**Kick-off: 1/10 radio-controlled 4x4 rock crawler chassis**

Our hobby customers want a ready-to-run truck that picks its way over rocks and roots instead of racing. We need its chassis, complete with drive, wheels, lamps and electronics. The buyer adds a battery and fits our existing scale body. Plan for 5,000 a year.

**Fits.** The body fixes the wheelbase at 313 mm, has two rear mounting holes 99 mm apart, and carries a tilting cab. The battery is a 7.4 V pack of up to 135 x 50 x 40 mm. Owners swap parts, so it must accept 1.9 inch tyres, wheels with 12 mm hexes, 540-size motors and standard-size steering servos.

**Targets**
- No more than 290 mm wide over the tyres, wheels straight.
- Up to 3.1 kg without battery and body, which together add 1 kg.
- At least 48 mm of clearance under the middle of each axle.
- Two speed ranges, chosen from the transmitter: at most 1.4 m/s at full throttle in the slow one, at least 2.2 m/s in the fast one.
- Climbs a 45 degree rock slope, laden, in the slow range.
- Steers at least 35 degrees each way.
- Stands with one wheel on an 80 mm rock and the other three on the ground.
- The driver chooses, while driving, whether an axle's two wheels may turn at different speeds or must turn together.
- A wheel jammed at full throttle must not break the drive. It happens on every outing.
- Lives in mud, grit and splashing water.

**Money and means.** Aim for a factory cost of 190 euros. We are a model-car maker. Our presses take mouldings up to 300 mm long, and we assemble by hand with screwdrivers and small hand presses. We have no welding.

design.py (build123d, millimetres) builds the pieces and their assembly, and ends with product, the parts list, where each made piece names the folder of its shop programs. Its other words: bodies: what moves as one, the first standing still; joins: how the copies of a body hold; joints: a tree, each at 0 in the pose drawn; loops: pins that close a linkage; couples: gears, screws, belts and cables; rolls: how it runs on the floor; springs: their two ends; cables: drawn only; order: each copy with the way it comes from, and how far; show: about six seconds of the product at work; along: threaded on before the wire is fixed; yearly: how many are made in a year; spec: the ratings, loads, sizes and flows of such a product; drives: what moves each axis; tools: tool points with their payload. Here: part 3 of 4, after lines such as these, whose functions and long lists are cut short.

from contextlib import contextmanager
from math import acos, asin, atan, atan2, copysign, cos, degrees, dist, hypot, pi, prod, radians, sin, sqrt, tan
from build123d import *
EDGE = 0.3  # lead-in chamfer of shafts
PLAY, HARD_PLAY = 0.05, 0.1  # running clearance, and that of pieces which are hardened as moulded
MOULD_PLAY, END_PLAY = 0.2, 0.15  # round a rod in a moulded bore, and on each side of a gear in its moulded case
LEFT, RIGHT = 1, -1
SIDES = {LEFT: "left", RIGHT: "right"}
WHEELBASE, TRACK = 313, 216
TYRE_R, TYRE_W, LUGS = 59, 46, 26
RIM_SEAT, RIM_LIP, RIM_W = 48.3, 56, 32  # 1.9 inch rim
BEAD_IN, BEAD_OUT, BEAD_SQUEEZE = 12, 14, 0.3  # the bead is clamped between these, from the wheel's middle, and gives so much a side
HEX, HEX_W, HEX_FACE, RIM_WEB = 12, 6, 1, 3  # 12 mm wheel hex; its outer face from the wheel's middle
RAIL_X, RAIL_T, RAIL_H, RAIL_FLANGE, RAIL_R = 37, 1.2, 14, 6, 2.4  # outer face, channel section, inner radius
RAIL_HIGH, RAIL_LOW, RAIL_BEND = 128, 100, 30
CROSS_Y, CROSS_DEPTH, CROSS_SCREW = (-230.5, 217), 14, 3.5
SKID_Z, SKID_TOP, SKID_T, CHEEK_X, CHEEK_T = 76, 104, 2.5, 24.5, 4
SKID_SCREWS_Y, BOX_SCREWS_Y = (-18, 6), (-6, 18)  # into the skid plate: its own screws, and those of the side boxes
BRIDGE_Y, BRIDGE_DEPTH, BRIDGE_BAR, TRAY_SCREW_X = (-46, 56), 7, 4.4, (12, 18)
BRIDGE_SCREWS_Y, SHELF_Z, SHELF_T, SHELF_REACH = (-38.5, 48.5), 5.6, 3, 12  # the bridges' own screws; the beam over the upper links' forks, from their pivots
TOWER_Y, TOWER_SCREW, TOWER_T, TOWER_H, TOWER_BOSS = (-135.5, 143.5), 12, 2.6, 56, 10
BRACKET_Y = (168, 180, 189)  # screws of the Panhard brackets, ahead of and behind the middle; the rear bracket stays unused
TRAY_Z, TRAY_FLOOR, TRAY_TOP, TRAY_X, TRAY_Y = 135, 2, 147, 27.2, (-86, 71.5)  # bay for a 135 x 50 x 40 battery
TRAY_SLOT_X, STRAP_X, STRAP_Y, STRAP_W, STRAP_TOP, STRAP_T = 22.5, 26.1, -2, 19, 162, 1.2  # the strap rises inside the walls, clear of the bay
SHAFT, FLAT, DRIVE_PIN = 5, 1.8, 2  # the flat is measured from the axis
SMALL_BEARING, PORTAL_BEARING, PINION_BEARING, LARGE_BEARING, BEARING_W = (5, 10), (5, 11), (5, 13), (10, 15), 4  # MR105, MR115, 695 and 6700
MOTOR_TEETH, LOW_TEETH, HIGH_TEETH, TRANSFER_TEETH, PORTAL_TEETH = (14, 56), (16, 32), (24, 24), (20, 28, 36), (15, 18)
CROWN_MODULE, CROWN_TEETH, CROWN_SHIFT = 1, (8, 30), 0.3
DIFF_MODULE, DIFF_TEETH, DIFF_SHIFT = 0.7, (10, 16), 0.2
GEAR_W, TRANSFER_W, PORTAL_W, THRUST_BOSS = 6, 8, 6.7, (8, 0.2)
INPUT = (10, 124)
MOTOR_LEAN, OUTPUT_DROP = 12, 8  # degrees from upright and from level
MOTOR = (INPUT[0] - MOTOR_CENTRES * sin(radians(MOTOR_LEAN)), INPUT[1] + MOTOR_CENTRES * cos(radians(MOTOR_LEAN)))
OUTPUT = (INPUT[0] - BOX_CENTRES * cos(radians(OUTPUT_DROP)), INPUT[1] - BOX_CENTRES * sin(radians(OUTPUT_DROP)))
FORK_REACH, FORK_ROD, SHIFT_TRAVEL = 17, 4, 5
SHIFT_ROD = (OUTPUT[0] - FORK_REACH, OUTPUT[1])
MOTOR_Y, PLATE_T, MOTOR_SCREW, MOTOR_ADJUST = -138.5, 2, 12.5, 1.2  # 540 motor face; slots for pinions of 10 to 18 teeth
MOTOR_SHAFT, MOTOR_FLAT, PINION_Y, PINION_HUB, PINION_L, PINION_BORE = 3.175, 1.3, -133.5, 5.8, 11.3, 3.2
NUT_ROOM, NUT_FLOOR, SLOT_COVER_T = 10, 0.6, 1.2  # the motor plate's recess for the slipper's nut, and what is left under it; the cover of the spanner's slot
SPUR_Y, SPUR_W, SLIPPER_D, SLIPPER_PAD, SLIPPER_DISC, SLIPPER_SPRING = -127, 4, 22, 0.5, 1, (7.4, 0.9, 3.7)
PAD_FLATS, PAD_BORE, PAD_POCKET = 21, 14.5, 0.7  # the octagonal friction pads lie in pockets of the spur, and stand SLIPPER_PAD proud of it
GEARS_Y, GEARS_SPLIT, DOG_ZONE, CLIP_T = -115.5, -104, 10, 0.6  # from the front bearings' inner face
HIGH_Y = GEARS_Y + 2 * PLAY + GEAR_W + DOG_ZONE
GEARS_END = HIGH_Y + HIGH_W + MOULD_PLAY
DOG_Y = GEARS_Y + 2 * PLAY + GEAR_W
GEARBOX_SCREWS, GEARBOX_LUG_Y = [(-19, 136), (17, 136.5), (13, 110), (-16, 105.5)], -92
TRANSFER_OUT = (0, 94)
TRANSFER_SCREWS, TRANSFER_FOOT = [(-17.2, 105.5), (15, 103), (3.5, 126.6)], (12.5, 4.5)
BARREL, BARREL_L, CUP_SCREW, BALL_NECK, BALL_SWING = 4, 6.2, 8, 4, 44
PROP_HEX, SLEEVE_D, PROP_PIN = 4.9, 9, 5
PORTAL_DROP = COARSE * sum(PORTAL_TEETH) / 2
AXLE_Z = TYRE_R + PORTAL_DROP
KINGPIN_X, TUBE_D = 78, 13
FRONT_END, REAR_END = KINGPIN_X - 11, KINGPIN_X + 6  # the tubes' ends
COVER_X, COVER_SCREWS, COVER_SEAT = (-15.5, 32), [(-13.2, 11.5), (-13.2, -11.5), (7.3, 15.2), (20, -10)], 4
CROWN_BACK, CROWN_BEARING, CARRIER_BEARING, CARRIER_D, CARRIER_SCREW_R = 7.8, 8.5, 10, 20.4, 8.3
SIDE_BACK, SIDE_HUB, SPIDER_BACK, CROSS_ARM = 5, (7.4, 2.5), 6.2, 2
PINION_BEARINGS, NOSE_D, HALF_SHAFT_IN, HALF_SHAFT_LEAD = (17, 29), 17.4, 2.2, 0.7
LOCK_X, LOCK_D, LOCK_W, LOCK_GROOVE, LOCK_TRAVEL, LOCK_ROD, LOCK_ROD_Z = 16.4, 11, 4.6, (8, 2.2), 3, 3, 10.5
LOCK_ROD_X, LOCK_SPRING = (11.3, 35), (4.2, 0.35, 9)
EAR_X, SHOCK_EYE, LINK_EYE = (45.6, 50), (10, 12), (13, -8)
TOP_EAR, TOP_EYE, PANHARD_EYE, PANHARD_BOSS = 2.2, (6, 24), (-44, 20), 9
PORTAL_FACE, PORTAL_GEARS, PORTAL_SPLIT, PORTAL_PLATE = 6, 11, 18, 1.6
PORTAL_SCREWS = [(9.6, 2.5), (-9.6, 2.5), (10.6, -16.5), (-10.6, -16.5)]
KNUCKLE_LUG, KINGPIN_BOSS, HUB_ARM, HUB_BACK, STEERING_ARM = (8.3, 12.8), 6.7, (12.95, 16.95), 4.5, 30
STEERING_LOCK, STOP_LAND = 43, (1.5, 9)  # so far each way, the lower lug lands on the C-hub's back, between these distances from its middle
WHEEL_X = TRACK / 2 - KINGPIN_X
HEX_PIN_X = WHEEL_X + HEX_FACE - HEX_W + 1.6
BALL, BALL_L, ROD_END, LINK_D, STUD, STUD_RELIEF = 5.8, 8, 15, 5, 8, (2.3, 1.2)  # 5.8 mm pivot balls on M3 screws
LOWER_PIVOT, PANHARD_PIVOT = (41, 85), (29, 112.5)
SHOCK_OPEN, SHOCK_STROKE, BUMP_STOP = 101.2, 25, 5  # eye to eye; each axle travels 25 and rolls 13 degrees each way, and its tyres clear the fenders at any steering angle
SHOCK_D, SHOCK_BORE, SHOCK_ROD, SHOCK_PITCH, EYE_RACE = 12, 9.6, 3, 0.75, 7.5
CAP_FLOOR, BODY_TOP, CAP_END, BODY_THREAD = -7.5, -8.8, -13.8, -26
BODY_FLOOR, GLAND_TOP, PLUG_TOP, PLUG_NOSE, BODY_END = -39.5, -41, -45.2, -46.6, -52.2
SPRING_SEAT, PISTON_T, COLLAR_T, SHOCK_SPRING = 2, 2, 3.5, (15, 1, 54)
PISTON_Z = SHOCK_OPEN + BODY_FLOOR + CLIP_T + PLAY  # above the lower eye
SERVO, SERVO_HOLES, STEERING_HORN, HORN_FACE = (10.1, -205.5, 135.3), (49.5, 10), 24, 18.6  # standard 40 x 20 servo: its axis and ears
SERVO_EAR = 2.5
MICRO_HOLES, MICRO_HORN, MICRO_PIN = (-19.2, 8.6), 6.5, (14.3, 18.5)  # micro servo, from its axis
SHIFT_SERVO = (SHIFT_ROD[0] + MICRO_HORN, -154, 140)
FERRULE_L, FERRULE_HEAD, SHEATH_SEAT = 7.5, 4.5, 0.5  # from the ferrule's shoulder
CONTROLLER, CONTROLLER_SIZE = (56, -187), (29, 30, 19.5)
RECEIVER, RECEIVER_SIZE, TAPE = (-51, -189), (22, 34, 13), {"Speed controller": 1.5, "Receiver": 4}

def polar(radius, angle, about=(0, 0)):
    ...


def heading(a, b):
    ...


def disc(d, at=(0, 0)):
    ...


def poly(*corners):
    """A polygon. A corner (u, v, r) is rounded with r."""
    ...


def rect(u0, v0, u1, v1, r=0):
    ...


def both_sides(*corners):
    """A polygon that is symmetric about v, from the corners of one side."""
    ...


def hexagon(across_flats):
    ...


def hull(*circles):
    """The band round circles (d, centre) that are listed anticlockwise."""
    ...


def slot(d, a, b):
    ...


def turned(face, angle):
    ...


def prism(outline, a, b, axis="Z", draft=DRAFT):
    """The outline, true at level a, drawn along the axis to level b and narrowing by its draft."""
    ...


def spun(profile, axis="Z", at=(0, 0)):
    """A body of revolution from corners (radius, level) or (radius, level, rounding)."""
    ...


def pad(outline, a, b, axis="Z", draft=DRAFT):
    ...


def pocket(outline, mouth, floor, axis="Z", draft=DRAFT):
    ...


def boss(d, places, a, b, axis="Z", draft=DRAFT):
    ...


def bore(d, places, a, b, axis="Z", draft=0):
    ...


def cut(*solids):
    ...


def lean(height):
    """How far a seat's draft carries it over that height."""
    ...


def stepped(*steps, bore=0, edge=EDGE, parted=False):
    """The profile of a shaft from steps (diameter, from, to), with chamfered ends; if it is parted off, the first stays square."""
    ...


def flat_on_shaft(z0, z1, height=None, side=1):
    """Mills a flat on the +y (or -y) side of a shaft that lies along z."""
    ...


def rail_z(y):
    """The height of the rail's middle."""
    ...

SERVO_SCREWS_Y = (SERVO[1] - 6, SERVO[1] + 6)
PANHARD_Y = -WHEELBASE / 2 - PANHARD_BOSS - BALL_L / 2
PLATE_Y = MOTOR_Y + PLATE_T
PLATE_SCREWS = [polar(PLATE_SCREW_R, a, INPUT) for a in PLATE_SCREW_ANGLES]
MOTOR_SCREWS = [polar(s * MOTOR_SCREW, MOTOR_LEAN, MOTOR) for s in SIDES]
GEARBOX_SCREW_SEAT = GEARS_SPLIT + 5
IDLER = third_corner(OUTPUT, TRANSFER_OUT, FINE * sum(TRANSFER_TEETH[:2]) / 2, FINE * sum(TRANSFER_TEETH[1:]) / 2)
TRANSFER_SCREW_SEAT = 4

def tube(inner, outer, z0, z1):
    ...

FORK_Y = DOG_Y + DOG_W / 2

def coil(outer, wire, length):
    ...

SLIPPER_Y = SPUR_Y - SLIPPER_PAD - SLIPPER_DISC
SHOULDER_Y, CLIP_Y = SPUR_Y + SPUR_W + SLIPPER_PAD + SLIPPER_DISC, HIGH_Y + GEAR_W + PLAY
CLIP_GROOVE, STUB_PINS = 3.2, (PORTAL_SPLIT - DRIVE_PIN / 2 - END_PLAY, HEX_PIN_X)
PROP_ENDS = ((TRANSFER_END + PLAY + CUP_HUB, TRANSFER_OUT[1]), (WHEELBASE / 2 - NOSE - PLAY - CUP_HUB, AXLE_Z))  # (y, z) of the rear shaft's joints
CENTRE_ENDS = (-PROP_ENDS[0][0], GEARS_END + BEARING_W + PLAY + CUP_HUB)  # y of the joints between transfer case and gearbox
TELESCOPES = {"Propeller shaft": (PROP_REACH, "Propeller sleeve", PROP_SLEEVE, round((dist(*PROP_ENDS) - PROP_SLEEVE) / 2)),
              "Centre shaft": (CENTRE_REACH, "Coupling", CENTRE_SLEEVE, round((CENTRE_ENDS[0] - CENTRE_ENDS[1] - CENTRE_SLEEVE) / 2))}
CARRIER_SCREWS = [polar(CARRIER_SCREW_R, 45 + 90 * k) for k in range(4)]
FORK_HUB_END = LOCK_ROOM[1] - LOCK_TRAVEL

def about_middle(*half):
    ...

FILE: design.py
TYRE_ROOM = [(36, TYRE_W / 2 - 3.3), (47.4, TYRE_W / 2 - 3.3), (52.2, 17.4), (TYRE_R - 5.2, 13.4)]
TREAD = [  # each lug: its outline seen from the road, the radius of its foot, and its place in pitches
    ([(-4.3, 25), (4.3, 25), (4.5, 16.5), (6.6, 11.5), (4, 8.8), (-1.5, 10.2), (-4.5, 15)], 43.5, 0),
    ([(-3.8, 25), (3.8, 25), (4, 17), (5.4, 13.4), (2, 11.8), (-4, 14.6)], 47, 1),
    ([(-5.8, 7.6), (0, 6.6), (4.4, 2.6), (2.6, -1.2), (-2.4, 0.4), (-6.4, 4)], 54.5, 0.1),
    ([(-4.6, 10.4), (1.6, 9.4), (4.6, 5), (2.4, 1.2), (-1.6, 3.6), (-5, 6)], 54.5, 1.1)]


def make_tyre():
    r, lip, pitch = RIM_SEAT / 2 + 0.1, RIM_LIP / 2 + 0.2, 360 / LUGS
    wall = TYRE_W / 2 - 1.2
    ring = [(40, wall), (40.3, wall + 0.4), (41, wall + 0.4), (41.3, wall)]  # round the sidewall, under the lugs
    carcass = spun(about_middle((r, BEAD_OUT + BEAD_SQUEEZE), (lip, BEAD_OUT + BEAD_SQUEEZE), (lip + 0.4, 17), (35, wall, 9), *ring, (48, wall), (53.6, 19), (TYRE_R - 3.2, 14)))
    room = spun(about_middle((r - 1, BEAD_IN - BEAD_SQUEEZE), (lip + 1.8, BEAD_IN - BEAD_SQUEEZE), (lip + 2.4, 15.4), *TYRE_ROOM))
    shoulder = poly((42, 20.6), (44, TYRE_W / 2), (54, TYRE_W / 2), (TYRE_R - 1.4, 20), (TYRE_R + 0.5, 12), (TYRE_R + 0.5, -5), (54.4, -5), (54.4, 13.6), (52.6, 17.8), (47.8, 20.5))
    lug_room, lugs = prism(shoulder, -9, 9, "Y", 0) & prism(turned(disc(2 * TYRE_R), 180), -30, 30, draft=0), []
    for outline, foot, place in TREAD:
        lug = prism(poly(*outline), TYRE_R + 1, foot, "X", 3) & lug_room
        if foot < 50:  # a sipe down each shoulder lug
            lug -= prism(rect(-0.5, 15.5, 0.5, 26), TYRE_R + 1, 49.5, "X", 0)
        lugs.append(lug.rotate(Axis.Z, pitch * place))
    lugs += [lug.rotate(Axis.X, 180).rotate(Axis.Z, pitch * 0.6) for lug in lugs]
    with BuildPart() as tyre:
        add((carcass - room).rotate(Axis.Z, pitch / 2))
        add([lug.rotate(Axis.Z, 2 * pitch * k) for k in range(LUGS // 2) for lug in lugs])
    return tyre.part


def make_tyre_insert():
    inner = RIM_SEAT / 2 + 2
    with BuildPart() as foam:
        add(spun([*about_middle((inner + 0.15, BEAD_IN - 0.4), (31, BEAD_IN - 0.3), *TYRE_ROOM), (inner, 0)]))
    return foam.part


# ---------------------------------------------------------------- links and shocks

def link_steps(span):
    length = span - 2 * ROD_END
    return [(3, -STUD, 0), (LINK_D, 0, length), (3, length, length + STUD)]


def make_link(span):
    """A rod with an M3 stud at each end, for that distance between its balls."""
    with BuildPart() as link:
        add(spun(stepped(*link_steps(span))))
        d, wide = STUD_RELIEF
        cut(*[tube(d, 4, z, z + wide) for z in (-wide, span - 2 * ROD_END)])
    return link.part


CAP_OUTSIDE = [(0, 5.2), (2.4, 5.2), (5.2, 2.4), (5.2, -5.4), (6.2, -5.4), (7, -6.2), (7, CAP_END + EDGE), (7 - EDGE, CAP_END)]
EYE_W, PLUG_THREAD, PLUG_HEAD, GLAND = 4, 7, (9, 2), 6.2
BODY_STEPS = [(SHOCK_D - 1, BODY_END, BODY_THREAD), (SHOCK_D, BODY_THREAD, BODY_TOP)]  # the collar's thread, 11.2 inside, passes over the plain barrel
PLUG_STEPS = [(PLUG_HEAD[0], BODY_END - PLUG_HEAD[1], BODY_END), (PLUG_THREAD, BODY_END, PLUG_NOSE), (GLAND - 0.1, PLUG_NOSE, PLUG_TOP)]  # its plain nose keeps the O-rings above the thread
ROD_STEPS = [(SHOCK_ROD, ROD_END - STUD, PISTON_Z + PISTON_T + CLIP_T + 1.2)]
ROD_GROOVES, ROD_GROOVE = (PISTON_Z - CLIP_T - PLAY, PISTON_Z + PISTON_T), 2.3
SHOCK_COLLAR_D, SHOCK_SEAL, PLUG_PITCH, PLUG_RELIEF = 16, (11.1, 1.5), 0.75, (6, 1.2)


def make_shock_cap():
    """Shock pieces have their origin in the upper eye, whose axis is x."""
    with BuildPart() as cap:
        add(spun([*CAP_OUTSIDE, (0, CAP_END)]))
        bore(SHOCK_D - SHOCK_PITCH, [(0, 0)], CAP_END, CAP_FLOOR)
        bore(SHOCK_D, [(0, 0)], CAP_END, BODY_TOP)  # M12 x 0.75
        for side in SIDES:
            pocket(rect(side * EYE_W / 2, -8, side * 8, 8), 6, CAP_OUTSIDE[3][1], draft=0)
        bore(EYE_RACE - 0.02, [(0, 0)], -3, 3, "X")
    return cap.part


def make_shock_body():
    # It is filled with silicone oil under a little air, which gives as the rod comes in; the oil is no piece
    with BuildPart() as body:
        add(spun(stepped(*BODY_STEPS)))
        bore(SHOCK_BORE, [(0, 0)], BODY_TOP, BODY_FLOOR)
        bore(SHOCK_ROD + 0.1, [(0, 0)], BODY_FLOOR, GLAND_TOP)
        bore(GLAND, [(0, 0)], GLAND_TOP, BODY_END)
        bore(PLUG_THREAD, [(0, 0)], PLUG_NOSE, BODY_END)  # M7 x 0.75
    return body.part


def make_shock_plug():
    with BuildPart() as plug:
        add(spun(stepped(*PLUG_STEPS, bore=SHOCK_ROD + PLAY, parted=True)))  # its head is knurled
        cut(tube(PLUG_RELIEF[0], 8, BODY_END, BODY_END + PLUG_RELIEF[1]))
    return plug.part


def make_shock_collar():
    with BuildPart() as collar:
        add(spun(stepped((SHOCK_COLLAR_D, 0, COLLAR_T), bore=SHOCK_D, parted=True)))  # M12 x 0.75, knurled; the spring's load keeps it set
    return collar.part


def make_shock_rod():
    """z from the lower eye."""
    with BuildPart() as rod:
        add(spun(stepped(*ROD_STEPS)))
        cut(*[tube(ROD_GROOVE, 4, z, z + CLIP_T + PLAY) for z in ROD_GROOVES])
    return rod.part


def make_piston():
    with BuildPart() as piston:
        add(tube(SHOCK_ROD + 0.15, SHOCK_BORE - MOULD_PLAY, 0, PISTON_T))
        bore(1.1, [(0, -3.45), (0, 3.45)], 0, PISTON_T)  # the oil passes here
    return piston.part


def make_spring_seat():
    """Lies on the rod end's shank and centres the spring; its hub ends the stroke against the shock's plug."""
    inner, top = SHOCK_SPRING[0] / 2 - SHOCK_SPRING[1] - 0.1, SPRING_SEAT + BUMP_STOP
    with BuildPart() as seat:
        add(spun([((SHOCK_ROD + MOULD_PLAY) / 2, 0), (3.3, 0), (3.35, -2.5), (4.6, -2.5), (5, -0.6), (8, -0.6), (8, SPRING_SEAT - 1), (inner, SPRING_SEAT - 1), (inner - 0.3, SPRING_SEAT),
                  (3.4, SPRING_SEAT), (3.2, top), ((SHOCK_ROD + MOULD_PLAY) / 2 + 0.1, top)]))
    return seat.part


def make_shock_spring():
    return coil(*SHOCK_SPRING)  # of one rate, 0.3 N/mm


def make_shock_seal():
    with BuildPart() as seal:
        boss(SHOCK_SEAL[0], [(0, 0)], 0, SHOCK_SEAL[1], draft=0)
    return seal.part


# ---------------------------------------------------------------- bought parts

def socket(across_flats, top, depth):
    pocket(hexagon(across_flats), top, top - depth, draft=0)


def shank(d, length, top=0):
    tip = 0.12 * d
    return [(0, -length), (d / 2 - tip, -length), (d / 2, tip - length), (d / 2, top)]


KINGPIN_SHOULDER = HUB_ARM[1] - KNUCKLE_LUG[1] + 0.15
# name: head, thread, length. "Forming" screws form their own thread in a pilot hole in plastic, which keeps them tight.
# Those in tapped metal (set screws, motor, carriers, steering horn) go in with thread-locking compound
SCREWS = {**{f"Screw M3x{length}": ("button", 3, length) for length in (5, 8, 12, 18, 25, 30)},
          **{f"Forming screw M3x{length}": ("button", 3, length) for length in (8, 10, 16)},
          **{f"Forming screw M2.5x{length}": ("cap", 2.5, length) for length in (8, 10, 20, 30)},
          "Forming screw M2x8": ("cap", 2, 8), "Screw M2x12": ("cap", 2, 12), "Set screw M3x3": ("set", 3, 3),
          **{f"Countersunk forming screw M3x{length}": ("countersunk", 3, length) for length in (8, 10)}, "Kingpin": ("shoulder", 3, 10.4)}


def make_screw(name):
    head, d, length = SCREWS[name]
    with BuildPart() as screw:
        if head == "button":
            add(spun([*shank(d, length), (0.95 * d, 0), (0.95 * d, 0.13 * d), (0.75 * d, 0.38 * d), (0.42 * d, 0.55 * d), (0, 0.55 * d)]))
            socket(d * 2 / 3, 0.55 * d, 0.35 * d)
        elif head == "cap":
            r = {2: 1.9, 2.5: 2.25, 3: 2.75}[d]
            add(spun([*shank(d, length), (r, 0), (r, 0.9 * d), (r - 0.1 * d, d), (0, d)]))
            socket(0.8 * d, d, 0.55 * d)
        elif head == "countersunk":
            add(spun([*shank(d, length, -1.5), (3, 0), (0, 0)]))
            socket(2, 0, 1.1)
        elif head == "set":
            add(spun([*shank(d, length), (0, 0)]))
            socket(1.5, 0, 1.2)
        else:
            add(spun([*shank(d, length, -KINGPIN_SHOULDER), (2, -KINGPIN_SHOULDER), (2, 0), (3.3, 0), (3.3, 1.4), (2.9, 1.8), (0, 1.8)]))
            socket(2, 1.8, 1.3)
    return screw.part


NUTS = {3: (5.5, 2.4, 4), 4: (7, 3.2, 5)}  # ISO 10511: across flats, height of the hexagon, height in all


def make_nut(d):
    flats, body, high = NUTS[d]
    with BuildPart() as nut:
        pad(hexagon(flats), 0, body, draft=0)
        add(spun([(0, body), (0.47 * flats, body), (0.42 * flats, high), (0, high)]))
        bore(d, [(0, 0)], 0, high)
    return nut.part


THIN_NUT = (7, 2)  # ISO 4035 M4: across flats, height


def make_thin_nut():
    with BuildPart() as nut:
        pad(hexagon(THIN_NUT[0]), 0, THIN_NUT[1], draft=0)
        bore(4, [(0, 0)], 0, THIN_NUT[1])
    return nut.part


def make_pin(length):
    with BuildPart() as pin:
        add(spun(stepped((DRIVE_PIN, 0, length), edge=0.2)))
    return pin.part


def make_clip(groove, outside):
    """DIN 6799; it is pushed on toward +x."""
    with BuildPart() as clip:
        add(tube(groove, outside, 0, CLIP_T))
        pocket(poly((0, 0.42 * groove), (0.4 * groove, 0.42 * groove), (outside, 0.9 * groove), (outside, -0.9 * groove), (0.4 * groove, -0.42 * groove), (0, -0.42 * groove)), 0, CLIP_T, draft=0)
    return clip.part


def make_o_ring():
    with BuildPart() as ring:
        Torus(2.35, 0.95)
    return ring.part


def make_bearing_ring(sizes, outer):
    r0, r1, w = sizes[0] / 2, sizes[1] / 2, BEARING_W
    race = r0 + 0.75
    with BuildPart() as ring:
        if outer:
            add(spun([(r1, 0), (r1 - 0.7, 0), (race + 0.02, 0.3), (race - 0.28, w / 2), (race + 0.02, w - 0.3), (r1 - 0.7, w), (r1, w)]))
        else:
            add(spun([(r0, 0), (race + 0.05, 0), (race - 0.3, w / 2), (race + 0.05, w), (r0, w)]))
    return ring.part


def make_pivot_ball():
    """Along x, with a flange at each end."""
    with BuildPart() as ball:
        add(Solid.make_sphere(BALL / 2, Plane.YZ))
        add(spun([(0, -BALL_L / 2), (2.5, -BALL_L / 2), (2.5, -3.5), (1.95, -3.1), (1.95, 3.1), (2.5, 3.5), (2.5, BALL_L / 2), (0, BALL_L / 2)], "X"))
        bore(3.05, [(0, 0)], -5, 5, "X")
    return ball.part


def ball_socket():
    cut(Solid.make_sphere(BALL / 2 + 0.02, Plane.YZ))
    cut(*[spun([(0, s * 0.9), (2.6, s * 0.9), (3.7, s * 2.2), (0, s * 2.2)], "X") for s in SIDES])


def make_rod_end():
    """The shank points to +z."""
    with BuildPart() as end:
        add(spun(stepped((9.2, -EYE_W / 2, EYE_W / 2), edge=0.4), "X"))
        add(spun([(0, 3), (1.5, 3), (1.5, 4.7), (3.2, 9), (3.2, ROD_END), (0, ROD_END)]))
        ball_socket()
        bore(3, [(0, 0)], ROD_END, ROD_END - STUD - 0.5)
    return end.part


def make_shock_eye():
    with BuildPart() as race:
        boss(EYE_RACE, [(0, 0)], -EYE_W / 2, EYE_W / 2, "X", 0)
        ball_socket()
    return race.part


def make_motor():
    """540 size; its face lies on z = 0."""
    with BuildPart() as can:
        add(spun([(0, 4.5), (6.5, 4.5), (6.5, 0), (17.9, 0, 0.9), (17.9, -43), (17.4, -43), (17.4, -50), (6.5, -50), (6.5, -53), (0, -53)]))
        bore(MOTOR_SHAFT + 0.04, [(0, 0)], 4.5, -45)
        bore(3, [(s * MOTOR_SCREW, 0) for s in SIDES], 0, -4)
        for side in SIDES:
            pad(rect(side * 11.8 - 0.2, -1.8, side * 11.8 + 0.2, 1.8), -50, -54.5, draft=0)  # terminals
            pocket(slot(4, (-3, -33), (3, -33)), side * 19, side * 15, "Y", 0)  # cooling windows
    return can.part


def make_motor_shaft():
    with BuildPart() as shaft:
        add(spun(stepped((MOTOR_SHAFT, -44.9, 13), edge=0.2)))
        flat_on_shaft(5, 13, MOTOR_FLAT)
    return shaft.part


def servo_case(length, width, axis, up, down, ears, holes, hole, collar, spline):
    """The ears' underside lies on z = 0, and the long end at -x."""
    mid = axis - length / 2
    pad(rect(axis - length, -width / 2, axis, width / 2, 1), -down, up, draft=0)
    pad(rect(mid - ears / 2, -width / 2, mid + ears / 2, width / 2, 1.2), 0, SERVO_EAR, draft=0)
    boss(collar[0], [(0, 0)], up, up + collar[1], draft=0)
    bore(hole, holes, 0, SERVO_EAR)
    bore(spline + 0.1, [(0, 0)], up + collar[1], up - 5)
    for z in (0.5 * up, 4 - down):  # the seams of lid and floor
        cut(prism(rect(axis - length - 1, -width, axis + 1, width), z, z + 0.3, draft=0) - prism(rect(axis - length + 0.25, 0.25 - width / 2, axis - 0.25, width / 2 - 0.25, 1), z, z + 0.3, draft=0))
    bore(width / 7, [(x, y) for x in (axis - 2.3, axis - length + 2.3) for y in (2.3 - width / 2, width / 2 - 2.3)], -down, 1 - down)


def make_steering_servo():
    with BuildPart() as case:
        servo_case(40.4, 20, SERVO[0], 10, 26.7, 54.5, [(a * SERVO_HOLES[0] / 2 - SERVO[0], b * SERVO_HOLES[1] / 2) for a in SIDES for b in SIDES], 3.4, (13, 1.6), 5.9)
    return case.part


def make_steering_servo_output():
    """The 25-tooth spline with its aluminium horn, which points to +x."""
    with BuildPart() as output:
        boss(5.9, [(0, 0)], 5.1, 12.2, draft=0)
        boss(10, [(0, 0)], 12, HORN_FACE, draft=0)
        pad(hull((10, (0, 0)), (6.4, (STEERING_HORN, 0))), HORN_FACE - 4, HORN_FACE, draft=0)
        bore(3, [(STEERING_HORN, 0)], 0, HORN_FACE)
        bore(5.6, [(0, 0)], HORN_FACE, HORN_FACE - 0.8)
    return output.part


def make_micro_servo():
    with BuildPart() as case:
        servo_case(22.8, 12.2, 6.1, 6.8, 15.9, 32.3, [(x, 0) for x in MICRO_HOLES], 2.1, (11.6, 4), 4.8)
    return case.part


def make_micro_servo_output():
    """The spline with its servo saver, which gives while dogs wait to line up, and a short horn whose pin can clamp a wire."""
    with BuildPart() as output:
        boss(4.8, [(0, 0)], 1.9, 11.4, draft=0)
        boss(10, [(0, 0)], 11, MICRO_PIN[0] - 1.5, draft=0)
        boss(6.8, [(0, 0)], 11.2, MICRO_PIN[0], draft=0)
        pad(hull((6.8, (0, 0)), (4, (MICRO_HORN, 0))), MICRO_PIN[0] - 1.5, MICRO_PIN[0], draft=0)
        boss(2, [(MICRO_HORN, 0)], *MICRO_PIN, draft=0)
    return output.part


def make_ferrule():
    """A lock cable's sheath bears on the floor of its socket; only the wire passes its M4 shank, toward -z."""
    with BuildPart() as ferrule:
        add(spun([(0.45, -FERRULE_L), (2, -FERRULE_L), (2, 0), (3.3, 0), (3.3, FERRULE_HEAD, 0.8), (1.02, FERRULE_HEAD), (1.02, SHEATH_SEAT), (0.45, SHEATH_SEAT)]))
    return ferrule.part


def make_speed_controller():
    wide, long, high = CONTROLLER_SIZE
    with BuildPart() as unit:
        pad(rect(-wide / 2, -long / 2, wide / 2, long / 2, 2), 0, high, draft=0)
        pocket(rect(1.2 - wide / 2, 7.5 - long / 2, wide / 2 - 1.2, long / 2 - 1), high, high - 4, draft=0)
        add([prism(rect(x - 0.5, 8 - long / 2, x + 0.5, long / 2 - 6), high - 4, high + 0.8, draft=0) for x in [2.8 * k - 11.2 for k in range(9)]])  # cooling fins
        add([prism(rect(x - 1.2, 1.5 - long / 2, x + 1.2, 6 - long / 2), high, high + 1.5, draft=0) for x in (-11, -7.5)])  # jumpers
        pocket(rect(-3, 1.2 - long / 2, 10, 6.5 - long / 2), high, high - 0.3, draft=0)
    return unit.part


def make_receiver():
    """With the servo plugs in their bay."""
    wide, long, high = RECEIVER_SIZE
    with BuildPart() as unit:
        pad(rect(-wide / 2, -long / 2, wide / 2, long / 2, 1.5), 0, high, draft=0)
        pocket(rect(-8, 3 - long / 2, 8, 2, 1), high, high - 0.3, draft=0)
        pocket(rect(-9.6, long / 2 - 10.6, 9.6, long / 2 - 1.4), high, high - 3, draft=0)
        add([prism(rect(x - 1.25, long / 2 - 10, x + 1.25, long / 2 - 2), high - 3, high + 6.5, draft=0) for x in [2.9 * k - 7.25 for k in range(6)]])
    return unit.part


def make_tape(size, thick):
    with BuildPart() as tape:
        pad(rect(2 - size[0] / 2, 2 - size[1] / 2, size[0] / 2 - 2, size[1] / 2 - 2), 0, thick, draft=0)
    return tape.part


def make_t_plug():
    """Its blades point to +z."""
    with BuildPart() as plug:
        pad(rect(-6.7, -3.7, 6.7, 3.7, 0.8), 0, 7, draft=0)
        pad(rect(-5.4, -0.8, -1.2, 0.8), -4, 15, draft=0)
        pad(rect(2.6, -2.1, 4.2, 2.1), -4, 15, draft=0)
    return plug.part


def make_lamp_plug():
    """For the body's tail lamps; its lead enters at z = 0."""
    with BuildPart() as plug:
        pad(rect(-2.7, -1.3, 2.7, 1.3, 0.3), 0, 14, draft=0)
        bore(1.1, [(-1.27, 0), (1.27, 0)], 14, 8)
    return plug.part


def make_cable_tie():
    """Drawn shut round the servo leads, which run along z."""
    with BuildPart() as tie:
        pad(rect(-4.9, -2.9, 4.9, 2.9, 2.2), -1.25, 1.25, draft=0)
        pad(rect(-1.8, -5.4, 1.8, -2.4, 0.4), -2, 2, draft=0)
        pocket(rect(-4.1, -2.1, 4.1, 2.1, 1.4), -2, 2, draft=0)
    return tie.part


def make_battery_strap():
    """A closed loop through the tray's floor."""
    def loop(w):
        return both_sides((STRAP_X + w, TRAY_Z - STRAP_T / 2 - w, 1.6 + w), (STRAP_X + w, TRAY_TOP + 3, 8 + w), (12, STRAP_TOP - STRAP_T + w, 14 + w))
    with BuildPart() as strap:
        pad(loop(STRAP_T / 2), -STRAP_W / 2, STRAP_W / 2, "Y", 0)
        pocket(loop(-STRAP_T / 2), -STRAP_W, STRAP_W, "Y", 0)
    return strap.part


# ---------------------------------------------------------------- assembly
# The functions below set the copies in place in their order of assembly, and note what moves with what.

X, Y, Z = Vector(1, 0, 0), Vector(0, 1, 0), Vector(0, 0, 1)
PLACES, BODIES, FRAMES, ORDERS = {}, {"frame": []}, [Location()], [[]]
JOINS, JOINTS, LOOPS, COUPLES, SPRINGS, DRIVES, WHEELS = ([] for _ in range(7))
ENDS = {"front": Rot(0, 0, 0), "rear": Rot(0, 0, 180)}

AXLE = Vector(0, -WHEELBASE / 2, AXLE_Z)  # the front one; the rear one is turned half round the truck's middle


def facing(at, z, x=None):
    return Plane(at, x_dir=x, z_dir=z).location


def point(at):
    return [round(v, 4) for v in (FRAMES[-1] * Pos(Vector(at))).position]


def way(direction):
    return [round(b - a, 4) for a, b in zip(point((0, 0, 0)), point(direction))]


@contextmanager
def within(frame):
    FRAMES.append(FRAMES[-1] * frame)
    yield
    FRAMES.pop()


def copy(name, place=Location(), body="frame"):
    PLACES.setdefault(name, []).append(FRAMES[-1] * place)
    BODIES.setdefault(body, []).append(f"{name}-{len(PLACES[name])}")
    return BODIES[body][-1]


def put(copies, *moves):
    """One step of the assembly. The moves lead from the copies' place outward; the first step of a group has none."""
    step = {"put": list(copies)}
    if len(moves) == 1:
        step |= {"from": way(moves[0].normalized()), "travel": round(moves[0].length)}
    elif moves:
        step["path"] = [way(move) for move in moves]
    ORDERS[-1].append(step)
    return step["put"]


def fit(name, place=Location(), *moves, body="frame"):
    return put([copy(name, place, body)], *moves)[0]


@contextmanager
def group(name, *moves):
    """What is put inside it is built aside, and then put as one."""
    ORDERS.append([])
    yield
    steps = ORDERS.pop()
    ORDERS[-1].append({"group": name, "steps": steps})
    put([f"@{name}"], *moves)


def screws(name, places, out, body="frame"):
    """Screws whose heads bear at these places and point out."""
    return put([copy(name, facing(at, out), body) for at in places], out * max(SCREWS[name][2] + 2, 18 * name.startswith("Set")))


def nuts(places, out, body="frame", *aside):
    return put([copy("Lock nut M3", facing(at, out, Y if abs(out.Y) < 0.5 else X), body) for at in places], out * 7, *aside)


def bearing(size, place, holder, shaft, move):
    return put([copy(f"{size} bearing", place, holder), copy(f"{size} bearing inner ring", place, shaft)], move)


def joint(name, kind, on, at, axis, **words):
    JOINTS.append({"name": name, "type": kind, "on": on, "moves": name, "at": point(at), "axis": way(axis), **words})


def loop(a, b, at, axis, **words):
    LOOPS.append({"between": [a, b], "at": point(at), "axis": way(axis), **words})


def couple(follows, drive, ratio, between):
    COUPLES.append({"follows": follows, "drive": drive, "ratio": ratio, "between": list(between)})


def spring(name, a, foot, b, head):
    SPRINGS.append({"copy": name, "from": [a, point(foot)], "to": [b, point(head)]})


def meshing(a, b, teeth_a, teeth_b, phase):
    """Where a tooth of the gear at b stands, if one of the gear at a stands at that phase."""
    line = heading(a, b)
    return line + 180 + 180 / teeth_b + (line - phase) * teeth_a / teeth_b


# ---------------------------------------------------------------- assembly: transmission

PHASE = {"transfer output": 0}
PHASE["idler"] = meshing(TRANSFER_OUT, IDLER, TRANSFER_TEETH[2], TRANSFER_TEETH[1], PHASE["transfer output"])
PHASE["transfer input"] = PHASE["gearbox output"] = meshing(IDLER, OUTPUT, TRANSFER_TEETH[1], TRANSFER_TEETH[0], PHASE["idler"])
PHASE["gearbox input"] = meshing(OUTPUT, INPUT, *LOW_TEETH[::-1], PHASE["gearbox output"])
PHASE["motor"] = meshing(INPUT, MOTOR, *MOTOR_TEETH[::-1], PHASE["gearbox input"])
HIGH_PITCH = 360 / HIGH_TEETH[1]
HIGH_PHASE = meshing(INPUT, OUTPUT, *HIGH_TEETH, PHASE["gearbox input"])
PHASE["high gear"] = HIGH_PHASE + HIGH_PITCH * round((PHASE["gearbox output"] - HIGH_PHASE) / HIGH_PITCH)  # its windows face the dogs
PHASE["low gear"] = PHASE["dog ring"] = PHASE["gearbox output"]
AXES = {"motor": MOTOR, "gearbox input": INPUT, "low gear": OUTPUT, "high gear": OUTPUT, "gearbox output": OUTPUT, "dog ring": OUTPUT,
        "transfer input": OUTPUT, "idler": IDLER, "transfer output": TRANSFER_OUT}


def at_y(centre, y):
    return Vector(centre[0], y, centre[1])


def on_shaft(body, y, flipped=False):
    """On one of the transmission's shafts, with its flat; the piece's z points to the rear unless it is flipped."""
    sign = -1 if flipped else 1
    return facing(at_y(AXES[body], y), Y * sign, at_y(polar(sign, PHASE[body]), 0))


def turning(name, body, y, *moves, flipped=False):
    return fit(name, on_shaft(body, y, flipped), *moves, body=body)


def set_screw(place, z, flat, body):
    """In a hub at that place, on its shaft's flat."""
    with within(place):
        screws("Set screw M3x3", [(0, flat + 3, z)], Y, body)


def shaft_bearings(bodies, y, move):
    for body in bodies:
        bearing("Small", on_shaft(body, y), "frame", body, move)


def universal_joint(cup, place, cup_body, barrel_body, barrel_axis, barrel="Joint barrel", pin=10):
    """A barrel in the ball that is there, a cup at that place over both, and the pin."""
    fit(barrel, facing(place.position, barrel_axis, Plane(place).x_dir), barrel_axis * 10, body=barrel_body)
    with within(place):
        JOINS.append([fit(cup, Location(), Z * 10, body=cup_body), fit(f"Pin 2x{pin}", facing(-X * pin / 2, X), X * 14, body=cup_body), "press"])


def pin_loops(barrel_body, cup_body, place):
    with within(place):
        for side in SIDES:
            loop(barrel_body, cup_body, X * side * 2, X)


def jointed_shaft(name, piece, first_cup, first_body, second_cup, second_body, slide, move):
    """A telescopic shaft with a universal joint at each end; its cups lie at these places, on these bodies."""
    (_, sleeve_piece, _, sleeve_z), first, second, pin = TELESCOPES[piece], first_cup.position, second_cup.position, Plane(first_cup).x_dir
    along = (second - first).normalized()
    normal = pin.cross(along)
    sleeve, slider, barrels = f"{name} sleeve", f"{name} shaft", (f"{name} first barrel", f"{name} second barrel")
    with group(slider, move):
        with within(facing(first, along, pin)):
            fit(piece, body=sleeve)
            JOINS.append([fit(sleeve_piece, Pos(0, 0, sleeve_z), Z * 25, body=sleeve), fit("Pin 2x8", facing((-4, 0, sleeve_z + PROP_PIN), X), X * 12, body=sleeve), "press"])
        universal_joint("Propeller cup", first_cup, first_body, barrels[0], normal)
        with group(f"{name} sliding half", along * 25):
            fit(piece, facing(second, -along, pin), body=slider)
            universal_joint("Propeller cup", second_cup, second_body, barrels[1], normal)
    joint(barrels[0], "hinge", first_body, first, pin, range=[-30, 30])
    joint(sleeve, "hinge", barrels[0], first, normal, range=[-30, 30])
    joint(slider, "slide", sleeve, (first + second) / 2, along, range=[-slide, slide])
    joint(barrels[1], "hinge", slider, second, normal, range=[-30, 30])
    pin_loops(barrels[1], second_body, second_cup)


def build_transfer_case():
    shafts, face = ["transfer input", "idler", "transfer output"], TRANSFER_W / 2 + END_PLAY
    fit("Transfer case front")
    shaft_bearings(shafts, -face - BEARING_W, Y * 20)
    gears = []
    for body, name, teeth in zip(shafts, ("Transfer input shaft", "Idler shaft", "Transfer output shaft"), TRANSFER_TEETH):
        with group(f"{body} set", Y * 40):
            turning(name, body, 0)
            gears.append(turning(f"Transfer gear {teeth}", body, -TRANSFER_W / 2, Y * (-30 if body == "transfer input" else 30)))
    with group("transfer case cover", Y * 30):
        fit("Transfer case rear")
        shaft_bearings(shafts, face, -Y * 20)
    screws("Forming screw M2.5x10", [at_y(at, TRANSFER_SCREW_SEAT) for at in TRANSFER_SCREWS], Y)
    for k in (2, 1):
        couple(shafts[k - 1], shafts[k], -TRANSFER_TEETH[k] / TRANSFER_TEETH[k - 1], (gears[k - 1], gears[k]))


def build_slipper():
    body, (_, _, length) = "gearbox input", SLIPPER_SPRING
    turning("Slipper disc", body, SHOULDER_Y - SLIPPER_DISC, -Y * 25)
    with group("spur", -Y * 25):
        spur = turning("Spur", body, SPUR_Y)
        JOINS.append([bearing("Small", on_shaft(body, SPUR_Y), body, body, -Y * 10)[0], spur, "press"])
        turning("Slipper pad", body, SPUR_Y + SPUR_W - PAD_POCKET, Y * 10)
        turning("Slipper pad", body, SPUR_Y - SLIPPER_PAD, -Y * 10)
    turning("Slipper disc", body, SLIPPER_Y, -Y * 25)
    turning("Slipper spring", body, SLIPPER_Y - length, -Y * 25)
    turning("Lock nut M4", body, SLIPPER_Y - length, -Y * 15, flipped=True)
    return spur


def build_gearbox():
    shafts, start = ["gearbox input", "gearbox output"], GEARS_Y + PLAY
    fit("Gearbox front")
    shaft_bearings(shafts, GEARS_Y - BEARING_W, Y * 25)
    turning("Input shaft", "gearbox input", 0, -Y * 55)
    low_pinion = turning("Low pinion", "gearbox input", start + PLAY, Y * 35)
    with group("output set", Y * 40):
        turning("Output shaft", "gearbox output", 0)
        low = turning("Low gear", "low gear", start, -Y * 20)
        turning("Dog ring", "dog ring", DOG_Y, Y * 45)
        fit("Shift fork", Pos(at_y(SHIFT_ROD, FORK_Y)), -X * 20, body="shift fork")
    high_pinion = turning("High pinion", "gearbox input", HIGH_Y + GEAR_W, Y * 25, flipped=True)
    with within(on_shaft("gearbox input", CLIP_Y)):
        fit("E-clip 3.2", Rot(0, 0, 90), -Y * 8, body="gearbox input")
    high = turning("High gear", "high gear", HIGH_Y - PLAY / 2, Y * 35)
    with group("gearbox cover", Y * 40):
        fit("Gearbox rear")
        shaft_bearings(shafts, GEARS_END, -Y * 25)
    screws("Forming screw M2.5x10", [at_y(at, GEARBOX_SCREW_SEAT) for at in GEARBOX_SCREWS], Y)
    spur = build_slipper()
    with group("motor", -Y * 30):
        fit("Motor plate", facing((0, PLATE_Y, 0), -Y, X))
        motor = put([copy("Motor", facing(at_y(MOTOR, MOTOR_Y), Y, at_y(polar(1, MOTOR_LEAN), 0))), copy("Motor shaft", on_shaft("motor", MOTOR_Y), "motor")], -Y * 25)
        screws("Screw M3x5", [at_y(at, PLATE_Y) for at in MOTOR_SCREWS], Y)
        pinion = turning("Motor pinion", "motor", PINION_Y, Y * 15)
        set_screw(on_shaft("motor", PINION_Y), PINION_HUB / 2, MOTOR_FLAT, "motor")
    screws("Forming screw M3x8", [at_y(at, MOTOR_Y) for at in PLATE_SCREWS[:2]], -Y)
    fit("Slot cover", Location(), -Y * 15)
    screws("Forming screw M3x10", [at_y(PLATE_SCREWS[2], MOTOR_Y - SLOT_COVER_T)], -Y)

    joint("shift fork", "slide", "frame", at_y(SHIFT_ROD, FORK_Y), Y, range=[0, SHIFT_TRAVEL])
    joint("dog ring", "slide", "gearbox output", at_y(OUTPUT, FORK_Y), Y, range=[0, SHIFT_TRAVEL])
    loop("shift fork", "dog ring", at_y(OUTPUT, FORK_Y), Y, type="slot", along=way(X))
    with within(on_shaft("dog ring", DOG_Y)):
        loop("low gear", "dog ring", (0, 6, -1), Y, type="slot", along=way(Z))  # a dog in its window; shifted, the dogs leave this gear and drive the high one
    couple("gearbox input", "low gear", -LOW_TEETH[1] / LOW_TEETH[0], (low_pinion, low))
    couple("motor", "gearbox input", -MOTOR_TEETH[1] / MOTOR_TEETH[0], (pinion, spur))
    couple("high gear", "gearbox input", -HIGH_TEETH[0] / HIGH_TEETH[1], (high, high_pinion))
    DRIVES.append({"joint": "transfer output", "by": motor, "rated": 0.35, "peak": 0.9, "speed": 5400})


def on_rail(side, ys, over=0.0):
    return [(side * (RAIL_X + over), y, rail_z(y)) for y in ys]


def rail_screws(side, ys):
    screws("Forming screw M3x8", on_rail(side, ys), X * side)


def build_transmission():
    """On the left rail: each unit is screwed to it before the next comes."""
    for body, centre in AXES.items():
        if body != "dog ring":
            y = {"motor": MOTOR_Y, "transfer input": 0, "idler": 0, "transfer output": 0, "high gear": HIGH_Y + GEAR_W / 2}.get(body, GEARS_Y + GEAR_W / 2)
            joint(body, "hinge", "frame", at_y(centre, y), Y)
    with group("gearbox", -X * 30):
        build_gearbox()
    rail_screws(LEFT, [GEARBOX_LUG_Y])
    screws("Forming screw M3x10", on_rail(LEFT, BACKED[LEFT], TOWER_T), X)
    fit("Front bridge", Pos(0, BRIDGE_Y[0], 0), -X * 30)
    rail_screws(LEFT, BRIDGE_SCREWS_Y[:1])
    # The centre shaft's joints and slide take up what the two cases stand out of line, and the frame's twist
    cups = {"transfer input": on_shaft("transfer input", CENTRE_ENDS[0]), "gearbox output": on_shaft("gearbox output", CENTRE_ENDS[1], True)}
    jointed_shaft("centre", "Centre shaft", cups["transfer input"], "transfer input", cups["gearbox output"], "gearbox output", 2, Y * 60)
    with group("skid plate", Y * 10, -X * 70):
        fit("Skid plate")
        with group("transfer case", Z * 60):
            build_transfer_case()
        screws("Countersunk forming screw M3x10", [(a * TRANSFER_FOOT[0], b * TRANSFER_FOOT[1], SKID_Z) for a in SIDES for b in SIDES], -Z)
    rail_screws(LEFT, SKID_SCREWS_Y)
    for body, cup in cups.items():
        set_screw(cup, CUP_SCREW, FLAT, body)


# ---------------------------------------------------------------- assembly: frame and servos

SHIFT_SWING = degrees(asin(SHIFT_TRAVEL / 2 / MICRO_HORN))
LOCK_SWING = round(degrees(asin(LOCK_TRAVEL / MICRO_HORN)), 1)
STEERING_SWING = 54
TOWER_SCREWS_Y = [y + d for y in TOWER_Y for d in (-TOWER_SCREW, TOWER_SCREW)]
BACKED = {LEFT: TOWER_SCREWS_Y[1:2], RIGHT: TOWER_SCREWS_Y[:2]}  # these go on into the gearbox and the shift servo's mount
HORN_BALL = Vector(SERVO[0], SERVO[1] + STEERING_HORN, SERVO[2] - HORN_FACE - BALL_L / 2)


def servo(body, kind, at, up, length, horn, *moves):
    """A servo with its output toward up; the long end of its case lies against the direction length."""
    return put([copy(f"{kind} servo", facing(at, up, length)), copy(f"{kind} servo output", facing(at, up, horn), body)], *moves)


def micro_servo(body, at, up, length, horn, head, axis, swing, move):
    pair = servo(body, "Micro", at, up, length, horn, move)
    screws("Forming screw M2x8", [at + length * d + up * head for d in MICRO_HOLES], up if head else -up)
    joint(body, "hinge", "frame", at + up * 10, axis, range=[0, round(swing, 1)])
    DRIVES.append({"joint": body, "by": pair, "rated": 0.06, "peak": 0.18, "speed": 600})


def build_steering_servo():
    pair = servo("steering servo", "Steering", Vector(SERVO), -Z, X, Y)
    for turn in ENDS.values():
        fit("Servo mount", Pos(0, SERVO[1], 0) * turn, -Z * 15)
    screws("Forming screw M3x10", [(a * SERVO_HOLES[0] / 2, SERVO[1] + b * SERVO_HOLES[1] / 2, SERVO[2]) for a in SIDES for b in SIDES], Z)
    joint("steering servo", "hinge", "frame", Vector(SERVO) - Z * 10, Z, range=[-STEERING_SWING, STEERING_SWING])
    DRIVES.append({"joint": "steering servo", "by": pair, "rated": 0.7, "peak": 2, "speed": 375})


def build_rail(side):
    """With its shock towers, whose nuts can be held only while the channel is empty."""
    fit(f"{SIDES[side].title()} rail")
    for y in TOWER_Y:
        fit("Shock tower", Pos(side * RAIL_X, y, RAIL_HIGH) * Rot(0, 0, 90 - 90 * side), X * side * 15)
    bolted = [y for y in TOWER_SCREWS_Y if y not in BACKED[side]]
    screws("Screw M3x8", on_rail(side, bolted, TOWER_T), X * side)
    nuts(on_rail(side, bolted, -RAIL_T), -X * side)


def build_frame():
    """Every part of the frame has screws of its own, so the chassis rolls without its bodywork."""
    cross_screws = [[y + d for d in (-CROSS_SCREW, CROSS_SCREW)] for y in CROSS_Y]
    build_rail(LEFT)
    build_transmission()
    fit("Rear bridge", Pos(0, BRIDGE_Y[1], 0), -X * 30)
    rail_screws(LEFT, BRIDGE_SCREWS_Y[1:])
    for y, own in zip(CROSS_Y, cross_screws):
        fit("Crossmember", Pos(0, y, RAIL_HIGH), -X * 20)
        rail_screws(LEFT, own)
    fit("Panhard bracket", Location(), -X * 7, -Z * 40)
    rail_screws(LEFT, [-y for y in BRACKET_Y[1:]])
    with group("steering servo", -X * 70):
        build_steering_servo()
    rail_screws(LEFT, SERVO_SCREWS_Y[1:])
    with group("right rail", -X * 30):
        build_rail(RIGHT)
        fit("Shift servo mount", Location(), X * 15)
        screws("Forming screw M3x10", on_rail(RIGHT, BACKED[RIGHT][:1], TOWER_T), -X)
        horn = Vector(polar(1, 180 + SHIFT_SWING))
        micro_servo("shift servo", Vector(SHIFT_SERVO), -Z, Y, horn, 0, -Z, 2 * SHIFT_SWING, X * 25)
        fit("Panhard bracket", ENDS["rear"], X * 15)
        rail_screws(RIGHT, BRACKET_Y[:1])
    loop("shift fork", "shift servo", Vector(SHIFT_SERVO) + horn * MICRO_HORN - Z * (MICRO_PIN[1] - 1), Z, type="slot", along=way(X))
    rail_screws(RIGHT, [*cross_screws[0], SERVO_SCREWS_Y[1], *BRIDGE_SCREWS_Y, *SKID_SCREWS_Y, *cross_screws[1]])
    screws("Forming screw M3x10", on_rail(RIGHT, BACKED[RIGHT][1:], TOWER_T), -X)


# ---------------------------------------------------------------- assembly: axles

def swing(limit, tilt=0):
    return {"tilt": [-(tilt or limit), tilt or limit], "lean": [-limit, limit], "turn": [-limit, limit]}


def build_propeller_shaft(end):
    upper, lower = (Vector(0, -y, z) for y, z in PROP_ENDS)
    upper_cup, lower_cup = facing(upper, Y, X), facing(lower, -Y, -X)
    jointed_shaft(f"{end} propeller", "Propeller shaft", upper_cup, "transfer output", lower_cup, f"{end} pinion", 4, -Y * 15)
    set_screw(upper_cup, CUP_SCREW, FLAT, "transfer output")
    return lower_cup


def build_differential(end, hands):
    """hands: the truck's names for the axle's +x and -x side."""
    body, (plus, minus) = f"{end} differential", [f"{end} {hand} side gear" for hand in hands]
    crown = fit("Crown wheel", facing((0, 0, 0), -X, Y), body=body)
    free = fit("Side gear", facing((0, 0, 0), -X, -Y), X * 15, body=minus)
    arms = {f"{end} spider {k + 1}": arm for k, arm in enumerate((Y, Z, -Y, -Z))}
    with group(f"{end} spiders", X * 15):
        fit("Spider cross", facing((0, 0, 0), X, Y), body=body)
        spiders = [fit("Spider", facing((0, 0, 0), arm, X), arm * 8, body=name) for name, arm in arms.items()]
    locked = fit("Side gear", facing((0, 0, 0), X, Y), X * 15, body=plus)
    fit("Carrier", facing((0, 0, 0), X, Y), X * 15, body=body)
    screws("Screw M2x12", [(CROWN_BACK, *at) for at in CARRIER_SCREWS], X, body)
    bearing("Large", facing(X * CARRIER_BEARING, X), f"{end} axle", body, X * 10)
    bearing("Large", facing(-X * CROWN_BEARING, -X), f"{end} axle", body, -X * 10)

    joint(body, "hinge", f"{end} axle", X * CARRIER_BEARING, X)
    joint(plus, "hinge", body, X * SIDE_BACK, X, after={f"{end} lock servo": LOCK_SWING})  # until then the collar's dogs hold it to the carrier
    joint(minus, "hinge", body, -X * SIDE_BACK, X)
    for (name, arm), spider in zip(arms.items(), spiders):
        joint(name, "hinge", body, arm * SPIDER_BACK, arm)
        couple(name, plus, -DIFF_TEETH[1] / DIFF_TEETH[0], (spider, locked))
    couple(minus, f"{end} spider 1", DIFF_TEETH[0] / DIFF_TEETH[1], (free, spiders[0]))
    return crown


def build_lock(end, shaft):
    collar, fork, foot = f"{end} lock collar", f"{end} lock fork", Vector(FORK_HUB_END, 0, LOCK_ROD_Z)
    fit("Lock collar", facing(X * LOCK_X, X, Y), X * 10, body=collar)
    with group(fork, Z * 20):
        fit("Lock fork", body=fork)
        spring(fit("Lock spring", facing(foot, X), X * 18, body=fork), fork, foot, f"{end} axle", foot + X * LOCK_SPRING[2])
    joint(collar, "slide", shaft, X * LOCK_X, X, range=[0, LOCK_TRAVEL])
    joint(fork, "slide", f"{end} axle", foot, X, range=[0, LOCK_TRAVEL])
    loop(fork, collar, X * (LOCK_X + LOCK_W / 2), X, type="slot", along=way(Z))


OUTWARD = facing((0, 0, 0), X, Y)  # a shaft along the axle, with its flat on top
HUB_PHASE = meshing((0, 0), (0, -PORTAL_DROP), *PORTAL_TEETH, 0)
HUB = Pos(0, 0, -PORTAL_DROP) * OUTWARD * Rot(0, 0, HUB_PHASE)


def portal_bearings(case, shaft, wheel, x, move):
    bearing("Portal", OUTWARD * Pos(0, 0, x), case, shaft, move)
    bearing("Portal", HUB * Pos(0, 0, x), case, wheel, move)


def build_portal(case, shaft, wheel, cover_screws):
    """Gears, stub axle, cover and hex, in a case that has its bearings and its upper shaft."""
    upper = fit("Portal pinion", OUTWARD * Pos(0, 0, PORTAL_GEARS + END_PLAY), X * 15, body=shaft)
    with within(HUB):
        with group(f"{wheel} stub axle", Z * 20):
            fit("Stub axle", body=wheel)
            fit("Pin 2x8", facing((-4, 0, STUB_PINS[0]), X), X * 10, body=wheel)
            lower = fit("Portal wheel", Pos(0, 0, PORTAL_GEARS + END_PLAY), -Z * 14, body=wheel)
    with group(f"{wheel} cover", X * 30):
        fit("Portal cover", body=case)
        portal_bearings(case, shaft, wheel, PORTAL_SPLIT, -X * 10)
    for name, places in cover_screws.items():
        screws(name, [(PORTAL_SPLIT + PORTAL_PLATE, *at) for at in places], X, case)
    with within(HUB):
        fit("Pin 2x10", facing((-5, 0, HEX_PIN_X), X), X * 12, body=wheel)
        fit("Wheel hex", Pos(0, 0, WHEEL_X + HEX_FACE - HEX_W), Z * 20, body=wheel)
    joint(wheel, "hinge", case, (PORTAL_SPLIT, 0, -PORTAL_DROP), X)
    couple(wheel, shaft, -PORTAL_TEETH[0] / PORTAL_TEETH[1], (lower, upper))
    WHEELS.append((wheel, FRAMES[-1] * HUB * Pos(0, 0, WHEEL_X)))


def build_front_corner(hand):
    axle, knuckle, cup, barrel, shaft = "front axle", f"{hand} knuckle", f"{hand} steering cup", f"{hand} steering barrel", f"front {hand} side gear"
    back = FRONT_END - KINGPIN_X
    bearing("Small", OUTWARD * Pos(0, 0, back - 3), axle, shaft, X * 10)
    fit("C-hub", Location(), X * 15, body=axle)
    screws("Forming screw M2.5x20", [(back + HUB_BACK, *at) for at in PORTAL_SCREWS[:2]], X, axle)
    with group(f"{hand} half shaft", X * 85):  # held by its shank, and turned until its flat enters
        fit("Front half shaft", facing((0, 0, 0), -X, -Y), body=shaft)
        universal_joint("Steering cup", OUTWARD, cup, barrel, Z, "Steering barrel", 12)
    with group(knuckle, X * 35):
        fit(f"{hand.title()} knuckle", body=knuckle)
        portal_bearings(knuckle, cup, f"front {hand} wheel", PORTAL_GEARS - BEARING_W, X * 15)
    for up in (Z, -Z):
        screws("Kingpin", [up * (KNUCKLE_LUG[1] + KINGPIN_SHOULDER)], up, knuckle)
    joint(knuckle, "hinge", axle, (0, 0, 0), Z, range=[-STEERING_LOCK, STEERING_LOCK])
    joint(cup, "hinge", knuckle, X * PORTAL_GEARS, X)
    build_portal(knuckle, cup, f"front {hand} wheel", {"Forming screw M2.5x8": PORTAL_SCREWS})
    joint(barrel, "hinge", shaft, (0, 0, 0), Z, range=[-BALL_SWING, BALL_SWING])
    pin_loops(barrel, cup, OUTWARD)


def build_rear_corner(hand):
    axle, shaft = "rear axle", f"rear {hand} half shaft"
    with group(f"rear {hand} portal", X * 15):
        fit("Rear portal case", body=axle)
        portal_bearings(axle, shaft, f"rear {hand} wheel", PORTAL_GEARS - BEARING_W, X * 15)
    fit("Rear half shaft", Pos(-KINGPIN_X, 0, 0) * OUTWARD, X * 105, body=shaft)
    joint(shaft, "hinge", axle, X * PORTAL_GEARS, X)
    loop(f"rear {hand} side gear", shaft, (SIDE_BACK - KINGPIN_X, 0, FLAT), X)
    build_portal(axle, shaft, f"rear {hand} wheel", {"Forming screw M2.5x30": PORTAL_SCREWS[:2], "Forming screw M2.5x8": PORTAL_SCREWS[2:]})


EAR_FACES = (EAR_X[0] - lean(SHOCK_EYE[0] + 1.5), EAR_X[1] + lean(SHOCK_EYE[0] + 1.5))  # where the ear is thickest


def build_axle(end):
    axle, pinion, hands = f"{end} axle", f"{end} pinion", ("left", "right") if end == "front" else ("right", "left")
    fit(f"{end.title()} axle housing", body=axle)
    with within(facing((0, 0, 0), Y, X)):
        bearing("Pinion", Pos(0, 0, PINION_BEARINGS[0]), axle, pinion, -Z * 30)
        bearing("Pinion", Pos(0, 0, PINION_BEARINGS[1]), axle, pinion, Z * 10)
        bevel = fit("Bevel pinion", Location(), -Z * 50, body=pinion)
    joint(pinion, "hinge", axle, Y * PINION_BEARINGS[1], Y)
    with group(f"{end} differential", -Y * 30):
        crown = build_differential(end, hands)
        build_lock(end, f"front {hands[0]} side gear" if end == "front" else f"rear {hands[0]} half shaft")
    couple(f"{end} differential", pinion, CROWN_TEETH[0] / CROWN_TEETH[1], (crown, bevel))
    inside, outside = EAR_FACES
    fit("Ferrule", facing((outside, 0, LOCK_ROD_Z), X), X * 10, body=axle)
    fit("Thin nut M4", facing((inside, 0, LOCK_ROD_Z), -X, Y), -X * 3.5, Z * 15, body=axle)
    for hand, turn in zip(hands, ENDS.values()):  # the half shafts go in while the lock collar can be seen and held
        with within(turn * Pos(KINGPIN_X, 0, 0)):
            (build_front_corner if end == "front" else build_rear_corner)(hand)
    fit("Axle cover", Location(), -Y * 25, body=axle)
    screws("Forming screw M2.5x10", [at_y(at, -COVER_SEAT) for at in COVER_SCREWS], -Y, axle)


# ---------------------------------------------------------------- assembly: links and shocks

LINK_X, BALL_X = CHEEK_X - BALL_L / 2, EAR_X[0] - BALL_L / 2
KNUCKLE_BALL = AXLE + Vector(KINGPIN_X, -STEERING_ARM, KNUCKLE_LUG[0] - BALL_L / 2)


def across(at, side):
    return Vector(side * at.X, at.Y, at.Z)


# Each link's balls, as they lie at the front of the truck on its left.
LINKS = {"Lower link": (Vector(LINK_X, -LOWER_PIVOT[0], LOWER_PIVOT[1]), AXLE + Vector(BALL_X, *LINK_EYE)),
         "Front upper link": (Vector(LINK_X, BRIDGE_Y[0], rail_z(BRIDGE_Y[0])), AXLE + Vector(BALL_X, *SHOCK_EYE)),
         "Rear upper link": (Vector(LINK_X, -BRIDGE_Y[1], rail_z(BRIDGE_Y[1])), AXLE + Vector(TOP_EAR + BALL_L / 2, *TOP_EYE)),
         "Panhard bar": (at_y(PANHARD_PIVOT, PANHARD_Y), at_y(PANHARD_EYE, PANHARD_Y) + Z * AXLE_Z),
         "Tie rod": (KNUCKLE_BALL, across(KNUCKLE_BALL, RIGHT)),
         "Drag link": (HORN_BALL, AXLE + Vector(-KINGPIN_X, -STEERING_ARM, KNUCKLE_LUG[1] + BALL_L / 2))}
SPANS = {name: int((b - a).length * 10) / 10 for name, (a, b) in LINKS.items()}


def square_to(axis, along):
    return (axis - along * axis.dot(along)).normalized()


def rod_end(at, along, screw_axis, body, holder, move, eye="Rod end", ball="Pivot ball"):
    return put([copy(eye, facing(at, along, square_to(screw_axis, along)), body), copy(ball, Plane(at, x_dir=screw_axis, z_dir=square_to(along, screw_axis)).location, holder)], move)


def link(name, body, side, on, to, screw_axis, *moves, closes=True):
    a, b = (across(at, side) for at in LINKS[name])
    along = (b - a).normalized()
    with group(body, *moves):
        fit(name, facing((a + b) / 2 - along * (SPANS[name] / 2 - ROD_END), along), body=body)
        rod_end(a, along, screw_axis, body, on, -along * 12)
        rod_end(b, -along, screw_axis, body, to, along * 12)
    joint(body, "ball", on, a, along, range=swing(25, 65 if screw_axis == Z else 25))  # about its screw a rod end turns freely
    if closes:
        loop(body, to, b, screw_axis, type="ball")
    else:
        joint(to, "ball", body, b, screw_axis, range=swing(25))
    return a, b


def bolt(name, head, nut, body="frame", *aside):
    out = (head - nut).normalized()
    screws(name, [head], out, body)
    nuts([nut], -out, body, *aside)


def build_shock(name, axle, top, bottom):
    body, rod, length = f"{name} shock", f"{name} shock rod", (top - bottom).length
    up = (top - bottom).normalized()
    frame, foot = facing(top, up, square_to(X, up)), ROD_END + SPRING_SEAT - 1 - length
    with within(frame):
        fit("Shock body", body=body)
        fit("Shock collar", Pos(0, 0, foot + SHOCK_SPRING[2]), -Z * 40, body=body)
        for k in (1, 3):
            fit("O-ring", Pos(0, 0, GLAND_TOP + (PLUG_TOP - GLAND_TOP) * k / 4), -Z * 10, body=body)
        fit("Shock plug", Location(), -Z * 10, body=body)
        with within(Pos(0, 0, -length)), group(rod, Z * 85):
            fit("Shock rod", body=rod)
            fit("E-clip 2.3", Pos(0, 0, ROD_GROOVES[0] + PLAY / 2), -X * 8, body=rod)
            fit("Piston", Pos(0, 0, PISTON_Z), Z * 10, body=rod)
            fit("E-clip 2.3", Pos(0, 0, ROD_GROOVES[1] + PLAY / 2), -X * 8, body=rod)
        spring(fit("Shock spring", Pos(0, 0, foot), -Z * 65, body=rod), rod, Z * foot, body, Z * (foot + SHOCK_SPRING[2]))
        fit("Spring seat", Pos(0, 0, ROD_END - length), -Z * 15, body=rod)
    rod_end(bottom, up, X, rod, axle, -up * 15)
    with group(f"{name} shock cap", up * 12):
        cap = fit("Shock cap", frame, body=body)
        fit("Shock seal", frame * Pos(0, 0, BODY_TOP - 0.1), -up * 10, body=body)
        JOINS.append([rod_end(top, up, X, body, "frame", square_to(X, up) * 10, "Shock eye", "Shock eye ball")[0], cap, "press"])
    joint(body, "ball", "frame", top, up, range=swing(20))
    joint(rod, "slide", body, top + up * BODY_FLOOR, up, range=[round(length - SHOCK_OPEN, 2), round(length - SHOCK_OPEN + SHOCK_STROKE, 2)], lifted=True)
    loop(rod, axle, bottom, X, type="ball")
